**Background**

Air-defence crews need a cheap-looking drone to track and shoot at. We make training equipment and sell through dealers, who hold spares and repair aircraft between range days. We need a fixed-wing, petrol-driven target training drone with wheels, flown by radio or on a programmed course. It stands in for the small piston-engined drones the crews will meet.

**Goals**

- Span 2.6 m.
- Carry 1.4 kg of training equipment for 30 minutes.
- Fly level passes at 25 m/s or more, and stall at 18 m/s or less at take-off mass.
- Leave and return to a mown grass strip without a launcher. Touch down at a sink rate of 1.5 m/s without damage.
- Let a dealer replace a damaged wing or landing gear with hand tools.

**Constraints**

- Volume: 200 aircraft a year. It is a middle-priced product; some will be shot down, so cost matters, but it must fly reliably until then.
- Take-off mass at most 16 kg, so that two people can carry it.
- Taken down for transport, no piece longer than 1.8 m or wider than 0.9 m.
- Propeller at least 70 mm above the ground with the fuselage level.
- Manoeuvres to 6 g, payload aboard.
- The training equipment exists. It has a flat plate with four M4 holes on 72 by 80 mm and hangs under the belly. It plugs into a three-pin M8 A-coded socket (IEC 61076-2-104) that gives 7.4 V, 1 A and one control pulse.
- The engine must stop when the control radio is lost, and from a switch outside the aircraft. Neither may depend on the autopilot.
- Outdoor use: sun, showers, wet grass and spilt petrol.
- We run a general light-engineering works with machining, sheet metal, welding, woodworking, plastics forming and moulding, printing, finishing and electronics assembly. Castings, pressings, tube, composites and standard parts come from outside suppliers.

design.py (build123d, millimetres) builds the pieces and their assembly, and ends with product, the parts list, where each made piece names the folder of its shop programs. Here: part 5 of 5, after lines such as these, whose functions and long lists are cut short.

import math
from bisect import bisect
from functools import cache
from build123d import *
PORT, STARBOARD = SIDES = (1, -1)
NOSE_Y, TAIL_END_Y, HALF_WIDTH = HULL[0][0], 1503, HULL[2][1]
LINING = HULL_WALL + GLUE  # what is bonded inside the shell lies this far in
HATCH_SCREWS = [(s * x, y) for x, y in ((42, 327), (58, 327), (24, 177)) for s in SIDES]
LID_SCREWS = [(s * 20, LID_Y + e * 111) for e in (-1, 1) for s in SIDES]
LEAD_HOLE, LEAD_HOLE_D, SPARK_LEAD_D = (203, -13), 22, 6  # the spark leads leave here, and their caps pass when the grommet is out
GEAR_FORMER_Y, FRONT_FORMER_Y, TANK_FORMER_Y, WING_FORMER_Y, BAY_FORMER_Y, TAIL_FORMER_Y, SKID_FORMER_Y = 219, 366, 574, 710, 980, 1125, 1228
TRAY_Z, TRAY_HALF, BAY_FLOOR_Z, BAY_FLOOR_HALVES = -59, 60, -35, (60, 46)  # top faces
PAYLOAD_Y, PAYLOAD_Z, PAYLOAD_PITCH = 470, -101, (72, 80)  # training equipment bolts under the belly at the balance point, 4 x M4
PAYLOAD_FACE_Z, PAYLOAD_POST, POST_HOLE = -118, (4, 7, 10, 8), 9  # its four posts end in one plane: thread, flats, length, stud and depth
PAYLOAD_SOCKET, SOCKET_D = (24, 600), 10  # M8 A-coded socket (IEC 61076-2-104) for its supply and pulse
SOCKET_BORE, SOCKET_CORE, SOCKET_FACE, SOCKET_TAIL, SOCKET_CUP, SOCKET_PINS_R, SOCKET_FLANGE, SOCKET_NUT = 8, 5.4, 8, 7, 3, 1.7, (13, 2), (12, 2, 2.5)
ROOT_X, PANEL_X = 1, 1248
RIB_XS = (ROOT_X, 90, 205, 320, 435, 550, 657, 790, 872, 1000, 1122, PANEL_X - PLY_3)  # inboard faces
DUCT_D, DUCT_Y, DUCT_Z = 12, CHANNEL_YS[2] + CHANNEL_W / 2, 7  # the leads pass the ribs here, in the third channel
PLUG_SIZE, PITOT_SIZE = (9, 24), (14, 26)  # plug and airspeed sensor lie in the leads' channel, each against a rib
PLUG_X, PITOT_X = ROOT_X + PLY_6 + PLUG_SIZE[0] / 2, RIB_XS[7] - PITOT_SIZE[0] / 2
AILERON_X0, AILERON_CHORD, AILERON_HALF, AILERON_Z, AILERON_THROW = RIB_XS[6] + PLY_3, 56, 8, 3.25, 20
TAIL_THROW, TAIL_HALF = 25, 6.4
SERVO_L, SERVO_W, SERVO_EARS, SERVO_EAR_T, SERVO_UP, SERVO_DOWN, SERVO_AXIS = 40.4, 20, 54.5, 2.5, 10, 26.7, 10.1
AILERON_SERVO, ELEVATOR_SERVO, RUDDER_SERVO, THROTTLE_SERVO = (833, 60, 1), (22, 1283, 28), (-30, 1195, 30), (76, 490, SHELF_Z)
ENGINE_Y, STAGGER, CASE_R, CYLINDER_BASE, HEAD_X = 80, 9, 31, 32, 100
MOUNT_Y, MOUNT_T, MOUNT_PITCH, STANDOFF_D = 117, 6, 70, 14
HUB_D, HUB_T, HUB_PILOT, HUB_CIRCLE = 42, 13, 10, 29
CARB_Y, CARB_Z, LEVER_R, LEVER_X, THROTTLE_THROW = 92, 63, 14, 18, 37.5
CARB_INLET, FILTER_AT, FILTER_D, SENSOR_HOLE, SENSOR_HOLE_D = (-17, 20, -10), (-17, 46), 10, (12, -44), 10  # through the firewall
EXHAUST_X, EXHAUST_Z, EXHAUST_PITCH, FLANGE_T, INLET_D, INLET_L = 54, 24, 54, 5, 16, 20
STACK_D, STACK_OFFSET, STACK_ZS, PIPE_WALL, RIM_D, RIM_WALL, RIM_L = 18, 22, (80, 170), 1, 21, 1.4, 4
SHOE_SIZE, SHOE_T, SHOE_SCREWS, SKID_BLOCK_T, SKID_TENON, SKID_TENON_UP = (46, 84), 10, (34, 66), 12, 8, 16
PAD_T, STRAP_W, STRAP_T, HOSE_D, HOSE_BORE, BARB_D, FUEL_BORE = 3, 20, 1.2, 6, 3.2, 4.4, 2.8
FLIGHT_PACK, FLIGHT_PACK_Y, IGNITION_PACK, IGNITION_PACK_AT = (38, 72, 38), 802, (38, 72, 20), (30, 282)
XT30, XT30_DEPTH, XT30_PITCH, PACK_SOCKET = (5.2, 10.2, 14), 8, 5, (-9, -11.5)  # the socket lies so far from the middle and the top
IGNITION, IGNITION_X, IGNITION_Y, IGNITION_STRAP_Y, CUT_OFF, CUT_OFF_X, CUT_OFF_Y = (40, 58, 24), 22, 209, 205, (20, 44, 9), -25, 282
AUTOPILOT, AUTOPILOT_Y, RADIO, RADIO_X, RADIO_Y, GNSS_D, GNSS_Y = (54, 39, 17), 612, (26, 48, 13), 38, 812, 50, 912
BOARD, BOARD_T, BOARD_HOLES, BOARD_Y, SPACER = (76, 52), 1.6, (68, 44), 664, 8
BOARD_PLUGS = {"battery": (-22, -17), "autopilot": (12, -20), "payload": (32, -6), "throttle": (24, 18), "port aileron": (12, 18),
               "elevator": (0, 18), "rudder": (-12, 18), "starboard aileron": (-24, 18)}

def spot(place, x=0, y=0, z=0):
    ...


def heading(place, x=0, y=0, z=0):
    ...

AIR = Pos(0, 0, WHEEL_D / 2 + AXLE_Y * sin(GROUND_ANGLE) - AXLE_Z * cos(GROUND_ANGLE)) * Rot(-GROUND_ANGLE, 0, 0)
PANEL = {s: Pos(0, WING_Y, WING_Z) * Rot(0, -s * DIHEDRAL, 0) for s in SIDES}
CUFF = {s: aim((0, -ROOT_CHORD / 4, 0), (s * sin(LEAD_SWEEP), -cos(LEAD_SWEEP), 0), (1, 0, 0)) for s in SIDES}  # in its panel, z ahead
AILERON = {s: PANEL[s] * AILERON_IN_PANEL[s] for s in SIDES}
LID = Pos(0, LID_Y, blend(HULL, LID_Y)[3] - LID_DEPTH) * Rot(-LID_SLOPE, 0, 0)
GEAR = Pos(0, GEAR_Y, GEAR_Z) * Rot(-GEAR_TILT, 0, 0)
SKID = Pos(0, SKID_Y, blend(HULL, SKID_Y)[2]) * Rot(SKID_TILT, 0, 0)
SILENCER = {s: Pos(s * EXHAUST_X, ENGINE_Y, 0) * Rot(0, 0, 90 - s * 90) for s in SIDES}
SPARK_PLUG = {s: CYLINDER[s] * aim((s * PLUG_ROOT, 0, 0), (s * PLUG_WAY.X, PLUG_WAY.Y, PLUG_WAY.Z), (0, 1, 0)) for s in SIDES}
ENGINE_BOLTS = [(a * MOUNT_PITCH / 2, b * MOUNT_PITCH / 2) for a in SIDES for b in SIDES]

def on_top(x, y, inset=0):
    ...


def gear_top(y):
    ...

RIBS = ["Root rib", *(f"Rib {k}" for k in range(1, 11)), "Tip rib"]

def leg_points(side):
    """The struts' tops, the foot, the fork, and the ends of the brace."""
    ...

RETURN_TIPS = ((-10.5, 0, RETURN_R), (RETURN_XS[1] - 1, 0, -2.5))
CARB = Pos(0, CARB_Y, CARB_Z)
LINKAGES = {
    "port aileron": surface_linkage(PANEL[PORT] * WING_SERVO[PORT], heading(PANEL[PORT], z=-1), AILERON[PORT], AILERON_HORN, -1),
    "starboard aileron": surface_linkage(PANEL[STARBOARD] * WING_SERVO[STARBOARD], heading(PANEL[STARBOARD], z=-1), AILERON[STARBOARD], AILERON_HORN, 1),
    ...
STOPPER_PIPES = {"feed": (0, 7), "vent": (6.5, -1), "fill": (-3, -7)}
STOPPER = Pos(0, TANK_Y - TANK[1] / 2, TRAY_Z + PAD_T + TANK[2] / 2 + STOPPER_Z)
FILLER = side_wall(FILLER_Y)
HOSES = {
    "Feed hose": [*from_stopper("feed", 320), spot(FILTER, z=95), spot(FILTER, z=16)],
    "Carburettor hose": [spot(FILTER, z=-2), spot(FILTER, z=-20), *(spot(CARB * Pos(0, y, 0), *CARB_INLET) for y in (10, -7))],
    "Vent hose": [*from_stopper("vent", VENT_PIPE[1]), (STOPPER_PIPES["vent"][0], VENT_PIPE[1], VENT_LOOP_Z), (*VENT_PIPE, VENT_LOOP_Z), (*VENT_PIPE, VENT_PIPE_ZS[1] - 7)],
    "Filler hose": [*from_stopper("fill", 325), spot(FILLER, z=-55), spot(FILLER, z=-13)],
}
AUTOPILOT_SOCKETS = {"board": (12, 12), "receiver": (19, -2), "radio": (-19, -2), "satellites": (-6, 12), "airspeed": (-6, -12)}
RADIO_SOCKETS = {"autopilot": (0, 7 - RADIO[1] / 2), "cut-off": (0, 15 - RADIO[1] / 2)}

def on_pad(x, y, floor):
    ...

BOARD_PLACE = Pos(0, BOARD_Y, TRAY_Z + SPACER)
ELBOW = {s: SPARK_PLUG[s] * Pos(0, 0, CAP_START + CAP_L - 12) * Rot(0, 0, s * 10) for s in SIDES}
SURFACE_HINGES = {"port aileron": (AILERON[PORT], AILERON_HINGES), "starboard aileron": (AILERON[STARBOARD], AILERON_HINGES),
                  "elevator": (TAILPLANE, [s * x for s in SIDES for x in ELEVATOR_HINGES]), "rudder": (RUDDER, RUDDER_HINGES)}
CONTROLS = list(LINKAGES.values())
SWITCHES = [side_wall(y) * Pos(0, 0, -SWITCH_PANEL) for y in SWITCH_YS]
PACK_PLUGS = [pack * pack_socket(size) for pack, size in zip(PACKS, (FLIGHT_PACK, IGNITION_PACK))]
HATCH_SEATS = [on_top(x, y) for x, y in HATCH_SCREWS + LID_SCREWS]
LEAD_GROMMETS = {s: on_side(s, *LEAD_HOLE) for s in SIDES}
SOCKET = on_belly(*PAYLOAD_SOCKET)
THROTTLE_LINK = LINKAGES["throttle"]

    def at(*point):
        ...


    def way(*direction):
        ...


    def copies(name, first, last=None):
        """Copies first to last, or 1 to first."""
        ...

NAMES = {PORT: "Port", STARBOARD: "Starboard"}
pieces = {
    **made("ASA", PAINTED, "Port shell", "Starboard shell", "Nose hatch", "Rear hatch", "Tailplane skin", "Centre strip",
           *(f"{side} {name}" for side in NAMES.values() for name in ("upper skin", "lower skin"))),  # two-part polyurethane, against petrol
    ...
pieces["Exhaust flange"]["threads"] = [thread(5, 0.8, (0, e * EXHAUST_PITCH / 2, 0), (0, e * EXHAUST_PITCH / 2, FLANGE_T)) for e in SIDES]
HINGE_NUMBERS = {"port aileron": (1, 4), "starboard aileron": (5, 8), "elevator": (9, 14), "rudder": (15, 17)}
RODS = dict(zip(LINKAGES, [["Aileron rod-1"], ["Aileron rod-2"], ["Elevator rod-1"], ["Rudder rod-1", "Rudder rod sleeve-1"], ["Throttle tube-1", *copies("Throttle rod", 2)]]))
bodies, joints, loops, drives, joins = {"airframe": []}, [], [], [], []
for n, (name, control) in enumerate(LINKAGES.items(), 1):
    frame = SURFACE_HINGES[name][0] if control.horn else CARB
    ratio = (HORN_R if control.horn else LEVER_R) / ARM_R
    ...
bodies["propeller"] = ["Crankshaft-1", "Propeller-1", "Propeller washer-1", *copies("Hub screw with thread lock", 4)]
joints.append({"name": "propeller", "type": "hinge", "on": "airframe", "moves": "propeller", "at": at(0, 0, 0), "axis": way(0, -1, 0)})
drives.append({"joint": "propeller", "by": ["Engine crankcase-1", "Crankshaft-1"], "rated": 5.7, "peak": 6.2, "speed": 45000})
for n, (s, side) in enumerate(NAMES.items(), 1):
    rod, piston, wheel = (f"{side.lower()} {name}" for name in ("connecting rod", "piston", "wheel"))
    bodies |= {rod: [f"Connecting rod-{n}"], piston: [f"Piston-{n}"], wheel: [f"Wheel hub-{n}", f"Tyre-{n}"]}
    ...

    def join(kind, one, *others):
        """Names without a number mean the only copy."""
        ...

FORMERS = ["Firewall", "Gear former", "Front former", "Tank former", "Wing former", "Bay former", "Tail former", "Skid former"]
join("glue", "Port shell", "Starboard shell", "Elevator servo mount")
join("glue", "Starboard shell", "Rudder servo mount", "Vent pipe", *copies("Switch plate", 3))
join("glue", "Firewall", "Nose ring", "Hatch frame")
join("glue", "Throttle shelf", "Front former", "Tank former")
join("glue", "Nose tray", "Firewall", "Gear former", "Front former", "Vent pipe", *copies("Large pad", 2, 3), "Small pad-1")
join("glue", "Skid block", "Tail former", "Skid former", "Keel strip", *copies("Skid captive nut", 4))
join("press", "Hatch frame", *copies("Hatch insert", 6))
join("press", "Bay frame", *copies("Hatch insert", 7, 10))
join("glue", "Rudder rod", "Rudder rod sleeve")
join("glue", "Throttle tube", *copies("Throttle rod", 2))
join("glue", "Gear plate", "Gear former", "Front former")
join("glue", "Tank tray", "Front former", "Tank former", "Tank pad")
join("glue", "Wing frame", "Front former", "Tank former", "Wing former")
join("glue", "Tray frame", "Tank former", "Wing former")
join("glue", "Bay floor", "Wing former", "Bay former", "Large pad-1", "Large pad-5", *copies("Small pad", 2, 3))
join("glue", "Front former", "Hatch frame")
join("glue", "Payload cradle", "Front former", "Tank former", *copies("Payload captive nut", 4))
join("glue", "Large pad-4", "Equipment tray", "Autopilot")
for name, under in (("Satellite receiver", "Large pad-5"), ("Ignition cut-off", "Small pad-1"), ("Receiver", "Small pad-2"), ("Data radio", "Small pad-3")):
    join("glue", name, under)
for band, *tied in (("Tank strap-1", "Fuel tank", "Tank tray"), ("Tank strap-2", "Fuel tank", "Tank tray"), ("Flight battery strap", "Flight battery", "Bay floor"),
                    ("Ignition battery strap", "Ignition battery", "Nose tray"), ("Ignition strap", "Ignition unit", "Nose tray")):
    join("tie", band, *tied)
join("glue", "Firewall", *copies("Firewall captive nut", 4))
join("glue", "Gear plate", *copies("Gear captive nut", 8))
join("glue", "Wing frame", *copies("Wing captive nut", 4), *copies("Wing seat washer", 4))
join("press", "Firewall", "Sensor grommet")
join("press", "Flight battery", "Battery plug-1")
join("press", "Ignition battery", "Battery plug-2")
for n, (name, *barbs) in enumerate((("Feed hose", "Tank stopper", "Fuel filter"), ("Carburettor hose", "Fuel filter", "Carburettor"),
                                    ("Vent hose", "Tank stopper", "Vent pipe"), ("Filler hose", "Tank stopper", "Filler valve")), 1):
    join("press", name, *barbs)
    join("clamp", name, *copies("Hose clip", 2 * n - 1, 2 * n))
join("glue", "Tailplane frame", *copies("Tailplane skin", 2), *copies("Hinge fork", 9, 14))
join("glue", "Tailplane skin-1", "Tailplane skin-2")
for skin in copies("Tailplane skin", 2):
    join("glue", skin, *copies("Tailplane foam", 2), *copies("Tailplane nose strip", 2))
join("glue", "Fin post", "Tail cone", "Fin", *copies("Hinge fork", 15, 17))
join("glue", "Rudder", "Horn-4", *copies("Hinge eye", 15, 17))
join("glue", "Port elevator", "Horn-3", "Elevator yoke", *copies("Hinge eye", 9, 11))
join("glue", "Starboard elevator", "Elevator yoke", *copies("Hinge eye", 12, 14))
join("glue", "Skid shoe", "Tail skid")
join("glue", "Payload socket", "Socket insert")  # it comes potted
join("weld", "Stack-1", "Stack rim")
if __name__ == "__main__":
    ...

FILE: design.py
    for n, side in enumerate(NAMES.values(), 1):
        ribs, skins = [f"{rib}-{n}" for rib in RIBS], [f"{side} upper skin", f"{side} lower skin"]
        join("glue", f"{side} shell", *FORMERS, "Wing frame", "Gear plate", "Hatch frame", "Bay frame", "Skid block", "Payload cradle", "Tail cone", "Fin",
             "Keel strip", "Crown strip", f"Vent filter-{n}", *copies("Tailplane skin", 2))
        join("glue", f"{side} gear doubler", f"{side} shell", "Gear plate", "Gear former", "Front former")
        join("press", f"{side} shell", f"Lead grommet-{n}")
        join("glue", f"{side} leading edge cuff", *skins, *ribs[1:-1])
        join("overmould", f"{side} wing foam", f"Root spar-{n}", f"Outer spar-{n}", f"Rear spar-{n}")
        join("glue", f"{side} wing foam", *skins)
        join("glue", f"Root spar-{n}", f"Outer spar-{n}", f"Joiner stop-{n}", *ribs[:7])
        join("glue", f"Outer spar-{n}", *ribs[7:])
        join("glue", f"Rear spar-{n}", *ribs)
        join("glue", f"False spar-{n}", *ribs[6:], *copies("Hinge fork", 4 * n - 3, 4 * n))
        join("glue", skins[0], skins[1], f"False spar-{n}", *ribs)
        join("glue", skins[1], f"False spar-{n}", *ribs)
        join("glue", ribs[0], f"Wing plug-{n}")
        join("glue", ribs[-1], f"{side} wing tip")
        join("glue", f"Aileron-{n}", f"Horn-{n}", *copies("Hinge eye", 4 * n - 3, 4 * n))
        for k in (2 * n - 1, 2 * n):
            join("glue", f"Bolt block-{k}", *ribs[:2], f"Bolt sleeve-{k}")
            join("glue", f"Cover rail-{k}", ribs[8 - k % 2])
        # Legs and silencers are TIG welded in jigs.
        join("weld", f"{side} front strut", f"Leg plate-{n}", f"Axle-{n}", f"{side} rear strut", f"Leg brace-{n}")
        join("weld", f"{side} rear strut", f"Leg plate-{n}", f"Leg brace-{n}")
        join("weld", f"Fork gusset-{n}", f"{side} front strut", f"{side} rear strut")
        for end in ("front", "rear"):
            join("weld", f"{end.title()} brace gusset-{n}", f"{side} {end} strut", f"Leg brace-{n}")
        cradles = copies("Can cradle", 2 * n - 1, 2 * n)
        join("weld", f"Silencer can-{n}", f"Inlet pipe-{n}", f"Stack-{n}", f"Stack collar-{n}", *cradles, *copies("Silencer dome", 2 * n - 1, 2 * n))
        join("weld", f"Exhaust flange-{n}", f"Inlet pipe-{n}", *cradles)
        join("weld", f"Stack-{n}", f"Stack collar-{n}")
        join("press", f"Plug cap-{n}", f"{side} cylinder")
    join("glue", "Rib 7-2", "Pitot sensor")
    # These stay on the port panel; both panels slide onto the loose joiner, which finds its own roll
    join("glue", "Rear spar-1", "Incidence pin")
    join("glue", "Port upper skin", "Centre strip")

    # Order of assembly. The panel nuts of switches, filler valve, payload socket and filter, and the payload's posts, are set with thread lock.
    AFT, AHEAD, ABOVE, BELOW = (0, 1, 0), (0, -1, 0), (0, 0, 1), (0, 0, -1)

    def named(names):
        names = [names] if isinstance(names, str) else names
        return [name if name[0] == "@" or name.rpartition("-")[2].isdigit() else name + "-1" for name in names]

    def step(names, come=None, travel=40):
        return {"put": named(names), **({"from": way(come), "travel": travel} if come is not None else {})}

    def steered(names, *moves):
        return {"put": named(names), "path": [[round(v, 3) for v in spot(AIR, *move) - AIR.position] for move in moves]}

    def tied(names):
        return {"put": named(names), "in_place": "tied"}

    def poured(names):
        return {"put": named(names), "in_place": "poured"}

    def group(name, *steps):
        return {"group": name, "steps": list(steps)}

    def unit(n, *names):
        return [f"{name}-{n}" for name in names]

    def servo_steps(n):
        out = heading(CONTROLS[n - 1].servo, z=1)
        return [step(unit(n, "Servo case", "Servo arm"), out, 70), step(copies("Servo screw", 4 * n - 3, 4 * n), out, 25)]

    def rod_group(n, name):
        control, (rod, *sleeves) = LINKAGES[name], RODS[name]
        ends = [(k, control.way * s) for k, s in ((2 * n - 1, -1), (2 * n, 1))]
        return group(f"{name} rod", step(rod), *(step(sleeve, control.way, control.length) for sleeve in sleeves),
                     *(step(unit(k, *names), come, 20) for k, come in ends for names in (["Jam nut"], ["Link socket", "Link ball"])))

    def inserts(first, last):
        return [step(f"Hatch insert-{k}", heading(HATCH_SEATS[k - 1], z=1), 15) for k in range(first, last + 1)]

    def link_steps(n, name):
        near, far = (heading(ball, z=1) for ball in LINKAGES[name].balls)
        return [rod_group(n, name), step(f"@{name} rod", (near + far).normalized(), 30), step(f"Arm screw with thread lock-{n}", near, 20),
                step(f"Horn screw-{n}", far, 20), step(f"Horn lock nut-{n}", -far, 8)]

    def hinge_steps(name):
        first, last = HINGE_NUMBERS[name]
        return [step(unit(k, "Hinge fork", "Hinge eye"), heading(SURFACE_HINGES[name][0], y=1), 25) for k in range(first, last + 1)]

    def wing_panel(n, s):
        side, name = NAMES[s], f"{NAMES[s].lower()} aileron"
        out, up, back = heading(PANEL[s], s), heading(PANEL[s], z=1), heading(AILERON[s], y=1)
        ribs = [step(f"{rib}-{n}", out, PANEL_X + 10 - x) for rib, x in zip(RIBS, RIB_XS)]
        return group(
            f"{side} wing", step(f"Root spar-{n}"), step(f"Joiner stop-{n}", -out, 320), step(f"Root rib-{n}", -out, 20),
            step(f"Outer spar-{n}", out, 150), step(f"Rear spar-{n}", out, 30), *ribs[1:],
            step(copies("Bolt block", 2 * n - 1, 2 * n), (-s, 0, 0), 110), step(copies("Bolt sleeve", 2 * n - 1, 2 * n), ABOVE, 60),
            poured(f"{side} wing foam"), step(copies("Cover rail", 2 * n - 1, 2 * n), -up), step(f"False spar-{n}", back),
            step(f"{side} leading edge cuff", heading(PANEL[s] * CUFF[s], z=1)), step(f"{side} lower skin", -up), step(f"{side} upper skin", up),
            step([f"Wing plug-{n}"] + ["Pitot sensor"] * (s == STARBOARD), -up, 30), *hinge_steps(name),
            step(f"Aileron-{n}", back), step(f"Horn-{n}", -up, 30), step(f"{side} wing tip", out),
            group(f"{name} servo", step(f"{side} servo cover"), step(unit(n, "Servo case", "Servo arm"), up, 50), step(copies("Servo screw", 4 * n - 3, 4 * n), out, 15)),
            step(f"@{name} servo", -up), step(copies("Cover screw", 4 * n - 3, 4 * n), -up, 25), *link_steps(n, name))

    def leg(n, s):
        side, (front, rear, foot, fork, *_) = NAMES[s], leg_points(s)
        across, upward = (front - foot).cross(rear - fork).normalized(), ((front + rear) / 2 - fork).normalized()
        return group(f"{side} leg", step(f"Leg plate-{n}"), step(f"{side} front strut", foot - front), step(f"{side} rear strut", heading(GEAR, y=1), 60),
                     steered(f"Leg brace-{n}", upward * 30, across * 30), step(unit(n, "Fork gusset", "Front brace gusset", "Rear brace gusset"), across, 20),
                     step(f"Axle-{n}", foot - front))

    def silencer(n):
        return group(f"silencer {n}", step(f"Silencer can-{n}"), step(f"Inlet pipe-{n}", BELOW), step(f"Stack-{n}", ABOVE), step(f"Stack collar-{n}", ABOVE, 100),
                     *[step("Stack rim", ABOVE)] * (n == 1), step(copies("Can cradle", 2 * n - 1, 2 * n), BELOW),
                     step(f"Silencer dome-{2 * n - 1}", AFT if n == 1 else AHEAD), step(f"Silencer dome-{2 * n}", AHEAD if n == 1 else AFT), step(f"Exhaust flange-{n}", BELOW))

    ENGINE_PARTS = ["Engine crankcase", "Port cylinder", "Starboard cylinder", "Crankshaft", *copies("Connecting rod", 2), *copies("Piston", 2),
                    *copies("Main bearing", 2), "Rear bearing", "Crank seal", "Carburettor", "Throttle", "Return spring"]
    order = [
        step("Firewall"), step(copies("Firewall captive nut", 4), AFT), step("Nose tray", AFT),
        group("hatch frame", step("Hatch frame"), *inserts(1, 6)), step("@hatch frame", AFT), step("Front former", AFT), step("Gear former", BELOW),
        group("gear plate", step("Gear plate"), step(copies("Gear captive nut", 8), heading(GEAR, z=1)), step(["Port gear doubler", "Starboard gear doubler"], ABOVE)),
        step("@gear plate", BELOW, 70),
        step(["Tank tray", "Throttle shelf"], AFT), step("Tank former", AFT),
        # The tank is strapped in while the frame is open on all sides; its straps fasten on top, under the wing.
        step("Tank pad", ABOVE, 170), group("tank", step(["Fuel tank", "Tank stopper"])), steered("@tank", (0, 0, 8), (0, 24, 0), (0, 0, 160)), tied(copies("Tank strap", 2)),
        group("cradle", step("Payload cradle"), step(copies("Payload captive nut", 4), ABOVE)), step("@cradle", BELOW),
        group("wing frame", step("Wing frame"), step(copies("Wing captive nut", 4), BELOW), step(copies("Wing seat washer", 4), ABOVE)), steered("@wing frame", (0, 6, 0), (0, 0, 80)),
        step("Tray frame", AFT), step("Wing former", AFT), step("Bay floor", AFT), step("Bay former", AFT), step("Keel strip", BELOW),
        group("skid mount", step("Skid block"), step(copies("Skid captive nut", 4), heading(SKID, z=1)), step("Tail former", AHEAD), step("Skid former", AFT)),
        step("@skid mount", ABOVE), step("Crown strip", ABOVE),
        group("port half", step("Port shell"), step(["Vent filter-1", "Elevator servo mount"], (-1, 0, 0), 120),
              step(["Payload socket", "Socket insert", "Socket contacts"], heading(SOCKET, z=-1), 30), step("Socket nut", heading(SOCKET, z=1))),
        step("@port half", (1, 0, 0), 220), group("bay frame", step("Bay frame"), *inserts(7, 10)), step("@bay frame", (-1, 0, 0), 120),
        group("starboard half", step("Starboard shell"), step(["Vent filter-2", "Rudder servo mount", *copies("Switch plate", 3)], (1, 0, 0), 120),
              *(s for k, place in enumerate(SWITCHES, 1) for s in (step(f"Switch-{k}", heading(place, z=-1), 100), step(f"Switch nut-{k}", heading(place, z=1)))),
              step("Filler valve", heading(FILLER, z=1)), step("Filler nut", heading(FILLER, z=-1), 100)),
        step("@starboard half", (-1, 0, 0), 220), step(["Vent pipe", *copies("Payload post", 4)], BELOW, 100), step("Nose ring", AHEAD), step("Sensor grommet", AHEAD),
        step("Fuel filter", AHEAD, 60), steered("Filter nut", (0, 30, 0), (0, 0, 70)),
        group("tailplane", step("Tailplane frame"), step("Tailplane skin-2", BELOW), step(copies("Tailplane nose strip", 2), ABOVE),
              poured(copies("Tailplane foam", 2)), step("Tailplane skin-1", ABOVE), *hinge_steps("elevator"),
              group("elevators", step("Elevator yoke"), step(["Port elevator", "Starboard elevator"], AFT), step("Horn-3", ABOVE)), step("@elevators", AFT)),
        step("@tailplane", AFT, 150), step("Tail cone", AFT, 100), step("Fin post", ABOVE, 70), step("Fin", ABOVE, 180), *hinge_steps("rudder"),
        step("Rudder", AFT), step("Horn-4", (-1, 0, 0)), *servo_steps(3), *link_steps(3, "elevator"), *servo_steps(4), *link_steps(4, "rudder"),
        group("skid", step("Skid shoe"), step("Tail skid", heading(SKID, z=1), 160)), step("@skid", heading(SKID, z=-1)),
        step(copies("Skid washer", 4), heading(SKID, z=-1)), step(copies("Skid bolt with nylon patch", 4), heading(SKID, z=-1)),
        # The throttle's rod slides in from the front, takes its rear link through the hand hole, and is pushed forward to let the servo in.
        group("throttle rod", step("Throttle tube"), step("Throttle rod-1", -THROTTLE_LINK.way), step("Throttle rod-2", THROTTLE_LINK.way),
              step("Jam nut-10", THROTTLE_LINK.way, 20), step(["Rod end", "Rod end ball"], THROTTLE_LINK.way, 20)),
        step("@throttle rod", THROTTLE_LINK.way, 400), *(steered(names, THROTTLE_LINK.way * -16, (0, 0, 70)) for names in ("Jam nut-9", unit(9, "Link socket", "Link ball"))),
        servo_steps(5)[0] | {"aside": {name: [round(v, 3) for v in heading(AIR, *THROTTLE_LINK.way) * 15] for name in [*bodies["throttle rod"], "Link ball-9", "Rod end ball-1"]}},
        servo_steps(5)[1], step("Arm screw with thread lock-5", ABOVE),
    ]
    for n, s in enumerate(SIDES, 1):
        order += [leg(n, s), step(f"@{NAMES[s]} leg", heading(GEAR, z=-1)), step(copies("Leg bolt with thread lock", 4 * n - 3, 4 * n), heading(GEAR, z=-1), 25),
                  step(unit(n, "Wheel hub", "Tyre"), (s, 0, 0), 50), step(f"Axle washer-{n}", (s, 0, 0)), {"put": [f"Split pin-{n}"], "in_place": "opened"}]
    order += [
        step(copies("Firewall washer", 4), AHEAD), step(copies("Standoff", 4), AHEAD, 50), step(ENGINE_PARTS, AHEAD, 60), step(copies("Engine bolt", 4), AHEAD, 130),
        *(steered(f"Engine lock nut-{k}", (0, 80 if z < 0 else 30, 0), (-x, 0, 0), (0, 0, 125 - z)) for k, (x, z) in enumerate(ENGINE_BOLTS, 1)),
        step("Lever screw with thread lock", (1, 0, 0), 40),
        steered("Large pad-3", (0, 0, 5), (0, 45, 0), (0, 0, 170)), steered("Ignition unit", (0, 0, 5), (0, 45, 0), (-IGNITION_X - 5, 0, 0), (0, 0, 170)), tied("Ignition strap"),
        step(["Large pad-2", "Small pad-1"], ABOVE, 170), step("Ignition cut-off", ABOVE, 170), steered("Ignition battery", (0, 0, 5), (-IGNITION_PACK_AT[0] - 5, 0, 30), (0, 0, 170)),
        tied("Ignition battery strap"), steered("Battery plug-2", (0, 20, 0), (0, 0, 40), (-20, -50, 0), (0, 0, 150)),
        *({"put": named(name), "in_place": "threaded"} for name in HOSES), {"put": copies("Hose clip", 2 * len(HOSES)), "in_place": "opened"},
        *(s for n in (1, 2) for s in (silencer(n), step(f"Exhaust gasket-{n}", ABOVE), step(f"@silencer {n}", ABOVE),
                                        *(step(copies(name, 2 * n - 1, 2 * n), BELOW, 50) for name in ("Exhaust lock washer", "Exhaust screw")))),
        *(step(unit(n, "Plug cap", "Cap elbow"), heading(SPARK_PLUG[s], z=1), 30) for n, s in enumerate(SIDES, 1)),
        *(step(f"Lead grommet-{n}", heading(LEAD_GROMMETS[s], z=1), 20) for n, s in enumerate(SIDES, 1)),
        group("equipment", step("Equipment tray"), step(copies("Board spacer", 4), ABOVE), step(copies("Spacer screw with thread lock", 4), BELOW), step("Power board", ABOVE),
              step(copies("Board screw with thread lock", 4), ABOVE), step("Large pad-4", ABOVE), step("Autopilot", ABOVE)),
        step("@equipment", ABOVE, 170), step(copies("Tray screw", 4), ABOVE, 170),
        step(["Large pad-1", "Large pad-5", *copies("Small pad", 2, 3)], ABOVE, 130), step("Flight battery", ABOVE, 130), tied("Flight battery strap"),
        steered("Battery plug-1", (0, -20, 0), (0, 0, 25), (0, 40, 0), (0, 0, 100)), step(["Satellite receiver", "Receiver", "Data radio"], ABOVE, 130),
        step("Rear hatch", heading(LID, z=1)), *(step(f"Painted screw-{k}", heading(on_top(*screw), z=1), 20) for k, screw in enumerate(LID_SCREWS, 3)),
        group("wing", wing_panel(1, PORT), step("@Port wing"), step("Wing joiner", heading(PANEL[PORT], -1), 320),
              step("Incidence pin", heading(PANEL[PORT], -1), 60), step("Centre strip", ABOVE),
              wing_panel(2, STARBOARD), step("@Starboard wing", heading(PANEL[STARBOARD], -1), 320)),
        step("@wing", ABOVE, 80), step(copies("Wing lock washer", 4), ABOVE), step(copies("Wing bolt", 4), ABOVE, 60), step("Nose hatch", ABOVE, 70),
        *(step(name, heading(on_top(*screw), z=1), 20) for name, screw in zip(copies("Hatch screw", 4) + copies("Painted screw", 2), HATCH_SCREWS)),
        step("Propeller", AHEAD), step("Propeller washer", AHEAD), step(copies("Hub screw with thread lock", 4), AHEAD, 50),
    ]

    def lead(d, finish, *corners):
        """Straight runs between the corners, which are rounded as widely as there is room for."""
        corners = [Vector(corner) for corner in corners]
        runs = [b - a for a, b in zip(corners, corners[1:])]
        through = [(corners[0], runs[0])]
        for k, (before, after) in enumerate(zip(runs, runs[1:]), 1):
            room = min(before.length * (0.95 if k == 1 else 0.48), after.length * (0.95 if k == len(runs) - 1 else 0.48), 6 * d)
            through += [(corners[k] - before.normalized() * room, before), (corners[k] + after.normalized() * room, after)]
        through.append((corners[-1], runs[-1]))
        return {"d": d, "finish": finish, "through": [["airframe", at(point), way(run)] for point, run in through]}

    def servo_lead(*corners):
        """Minus, plus and pulse, 22 AWG, side by side."""
        return [lead(1.3, f"{colour} rubber", *(Vector(corner) + Vector(1, 1, 1) * k for corner in corners)) for k, colour in enumerate(("brown", "red", "orange"), -1)]

    def to_board(plug, z, pin=0):
        """The corner above a plug of the power board, and the plug."""
        end = spot(BOARD_PLACE, BOARD_PLUGS[plug][0] + pin, BOARD_PLUGS[plug][1], BOARD_T)
        return Vector(end.X, end.Y, z), end

    def to_autopilot(socket, z):
        end = spot(on_pad(0, AUTOPILOT_Y, TRAY_Z), *AUTOPILOT_SOCKETS[socket], AUTOPILOT[2] - 3)
        return Vector(end.X, end.Y, z), end

    def to_radio(side, z, socket="autopilot"):
        end = spot(on_pad(side * RADIO_X, RADIO_Y, BAY_FLOOR_Z), *RADIO_SOCKETS[socket], RADIO[2] - 3)
        return Vector(end.X, end.Y, z), end

    def to_switch(n, tag, out):
        return [spot(SWITCHES[n], 0, tag * 9, -24 - back) for back in (out, 0)]

    def to_cut_off(end, across, out):
        """The corner beyond the cut-off's front (-1) or rear (1) end, and that end."""
        return [Vector(CUT_OFF_X + across, CUT_OFF_Y + end * (CUT_OFF[1] / 2 + back), LOW) for back in (out, 0)]

    def from_pack(n, pole, out):
        """The plus (1) or minus (-1) lead runs from its pin in a battery's socket, through the plug, and so far out."""
        return [spot(PACK_PLUGS[n], z=z) + Vector(0, 0, pole * XT30_PITCH / 2) for z in (-XT30_DEPTH, out)]

    def from_servo(name, out):
        """The lead leaves the case low down, at the end nearest the output."""
        return [spot(LINKAGES[name].servo, SERVO_AXIS + x, 0, 4 - SERVO_DOWN) for x in (0, out)]

    def in_wing(side, *points):
        return [spot(PANEL[side], side * x, y, z) for x, y, z in points]

    def from_wing_plug(side, across=0):
        start = spot(PANEL[side], side * PLUG_X + across, DUCT_Y + PLUG_SIZE[1] / 2 - 1, -24)
        return start, Vector(start.X, TANK_FORMER_Y + 8, start.Z)

    def spark_lead(side):
        inside, x, y = spot(LEAD_GROMMETS[side], z=-22), IGNITION_X + side * 12, IGNITION_STRAP_Y - STRAP_W / 2 - SPARK_LEAD_D
        return lead(SPARK_LEAD_D, "white rubber", spot(ELBOW[side], 16, 0, 7), spot(ELBOW[side], 30, 0, 7), spot(LEAD_GROMMETS[side], z=22), inside,
                    (x, y, inside.Z), (x, y, TRAY_Z + PAD_T + IGNITION[2]))

    # Supply rails, each from its source to its loads:
    # - 7.4 V flight rail, 14 A peak: 5.2 Ah battery, rear switch in the plus lead, power board; 2.5 mm2 wire. All of it
    #   lies over 200 mm behind the ignition.
    #   The board gives each of the five servos (2.5 A stalled) a fused supply and its pulse through a three-core lead; the
    #   ailerons' leads pass the wing plugs. Each servo has its own driver and potentiometer, and none has a brake.
    #   The sixth outlet gives the payload's socket a fused 1 A and the sixth pulse.
    # - 5 V, 1.5 A: the board's step-down converter, the autopilot, and from it the receiver, data radio, satellite
    #   receiver and airspeed sensor. The same ribbon brings the autopilot's six outputs to the board and takes the
    #   battery's voltage to the autopilot.
    # - 7.4 V ignition rail, 0.8 A: 2.6 Ah battery, front switch, optically isolated cut-off, ignition unit, two
    #   screened spark leads. The Hall sensor on the crankcase times the spark.
    # - Stop: the front switch and the cut-off lie in series, and either stops the engine. The cut-off takes its pulse straight
    #   from the receiver, not through the autopilot, and opens when that pulse is lost. The autopilot can shut the throttle too.
    RED, SIGNAL = "red rubber", "dark grey rubber"
    LOW, TO_PLUG = TRAY_Z + PAD_T + CUT_OFF[2] / 2, ((46, DUCT_Z), (30, -7), (PLUG_X + PLUG_SIZE[0] / 2, -7))
    cables = [
        lead(3.5, RED, *from_pack(0, 1, 20), *to_switch(1, 1, 25)),
        lead(3.5, RED, *reversed(to_switch(1, -1, 16)), (-38, 690, -16), *to_board("battery", -16, -XT30_PITCH / 2)),
        lead(3.5, "black rubber", *from_pack(0, -1, 40), (-31, 700, -20), (-31, 676, -20), *to_board("battery", -20, XT30_PITCH / 2)),
        lead(2, RED, *from_pack(1, 1, 20), (-46, 326, -34), (-46, 270, -34), *to_switch(0, 1, 18)),
        lead(2, RED, *reversed(to_switch(0, -1, 18)), (-46, 236, -36), *to_cut_off(-1, -5, 22)),
        lead(2, "black rubber", *from_pack(1, -1, 16), *to_cut_off(1, 5, 26)),
        lead(3, RED, *reversed(to_cut_off(-1, 5, 55)), (IGNITION_X - IGNITION[0] / 2, IGNITION_Y - 4, LOW)),
        lead(3, SIGNAL, *reversed(to_cut_off(1, -3, 14)), (-8, 352, -40), (57, 352, -36), (57, 660, -36), (57, 700, -12), (54, 770, -4), *to_radio(PORT, -4, "cut-off")),
        lead(3, SIGNAL, *reversed(to_board("payload", -30)), (61, 658, -30), (61, 635, -72), (PAYLOAD_SOCKET[0] + 14, PAYLOAD_SOCKET[1], -78),
             *(spot(SOCKET, z=-LINING - SOCKET_TAIL - SOCKET_CUP - out) for out in (10, 0))),
        lead(3, SIGNAL, (-3.5, HUB_T + 11, -22), (-3.5, 32, -22), (-3.5, 50, -34), (-3.5, MOUNT_Y + 12, -34),
             *((SENSOR_HOLE[0], y, SENSOR_HOLE[1]) for y in (NOSE_Y - 14, IGNITION_Y - IGNITION[1] / 2))),
        *map(spark_lead, SIDES),
        *servo_lead(*from_servo("throttle", 30), (61, 562, -26), (61, 640, -26), *to_board("throttle", -22)),
        *servo_lead(*from_servo("elevator", 14), (4, 1307, 12), (4, 1260, 12), (4, 730, 12), *to_board("elevator", 12)),
        *servo_lead(*from_servo("rudder", 14), (-7, 1219, 12), (-7, 730, 12), *to_board("rudder", 12)),
        *(core for s in SIDES for core in servo_lead(*in_wing(s, *[(x, DUCT_Y + 2.5, z) for x, z in ((AILERON_SERVO[0] - SERVO_DOWN, DUCT_Z), *TO_PLUG)]))),
        lead(3, SIGNAL, *in_wing(STARBOARD, *[(x, DUCT_Y - 2.5, z) for x, z in ((PITOT_X, -4), (PITOT_X, DUCT_Z), *TO_PLUG)])),
        *servo_lead(*from_wing_plug(PORT), *to_board("port aileron", 20)),
        *servo_lead(*from_wing_plug(STARBOARD, -2), *to_board("starboard aileron", 20)),
        lead(3, SIGNAL, *from_wing_plug(STARBOARD, 2), *to_autopilot("airspeed", 20)),
        lead(1.5, "light grey rubber", *reversed(to_autopilot("board", -26)), *to_board("autopilot", -26)),
        lead(3, SIGNAL, *reversed(to_autopilot("receiver", -6)), *to_radio(PORT, -6)),
        lead(3, SIGNAL, *reversed(to_autopilot("radio", -6)), *to_radio(STARBOARD, -6)),
        lead(3, SIGNAL, *reversed(to_autopilot("satellites", 17)), (-1.5, 850, 17), (-1.5, 866, -25), (0, GNSS_Y - GNSS_D / 2, -25)),
    ]

    product = {
        "name": "fixed-wing target training drone",
        "yearly": 200,
        "pieces": pieces,
        "bodies": bodies,
        "joins": joins,
        "joints": joints,
        "loops": loops,
        "drives": drives,
        "tools": [{"on": "Payload cradle-1", "at": at(0, PAYLOAD_Y, PAYLOAD_FACE_Z), "payload_kg": 1.4}],
        "balances": True,
        # The propeller pulls it along on free wheels, and the tail skid slides.
        "rolls": {"along": [0, -1, 0], "wheels": [["port wheel", "Tyre-1"], ["starboard wheel", "Tyre-2"]]},
        "springs": [{"copy": "Return spring-1", "from": ["airframe", at(spot(CARB, *RETURN_TIPS[0]))], "to": ["throttle", at(spot(CARB, *RETURN_TIPS[1]))]}],
        "cables": cables,
        "order": order,
        "show": [
            {"move": {"port aileron": AILERON_THROW, "starboard aileron": AILERON_THROW, "elevator": TAIL_THROW, "rudder": TAIL_THROW}, "seconds": 1},
            {"move": {"port aileron": -AILERON_THROW, "starboard aileron": -AILERON_THROW, "elevator": -TAIL_THROW, "rudder": -TAIL_THROW}, "seconds": 1.2},
            {"move": {"port aileron": 0, "starboard aileron": 0, "elevator": 0, "rudder": 0, "throttle": THROTTLE_THROW, "propeller": 360}, "seconds": 1},
            {"move": {"throttle": -THROTTLE_THROW, "propeller": 2520, "elevator": 10, "roll": 900}, "seconds": 3, "steady": True},
        ],
        "spec": {"grams": 10500, "size": [2600, None, None], "volts": 7.4, "run_hours": 0.5, "use": "outdoor", "rpm": 7500, "loads": [
            {"on": "Gear former-1", "newtons": 1050, "way": [0, 0, -1], "at": at(0, GEAR_FORMER_Y, gear_top(GEAR_FORMER_Y))},  # 525 N a wheel, as designed for; with the stiff legs a touchdown at 1.5 m/s exceeds it
            {"on": "Skid block-1", "newtons": 180, "way": [0, 0, -1], "at": at(spot(SKID, z=SKID_BLOCK_T))},  # a drop of 100 mm, on the tail skid
            {"on": "Payload cradle-1", "newtons": 83, "way": way(0, 0, -1), "at": at(0, PAYLOAD_Y, PAYLOAD_Z)},  # payload at 6 g
        ], "flows": [
            {"of": "petrol", "bar": 0.1, "in": at(spot(STOPPER, STOPPER_PIPES["feed"][0], 0, STOPPER_PIPES["feed"][1])), "out": at(spot(CARB, -4, 6, -8.5)), "bore": 2},
            *({"of": "exhaust gas", "bar": 0.2, "in": at(spot(SILENCER[s], 0, -STAGGER, EXHAUST_Z - 4)), "out": at(spot(SILENCER[s], 0, -STACK_OFFSET, STACK_ZS[1] - 4)), "bore": 12}
              for s in SIDES)]},
    }
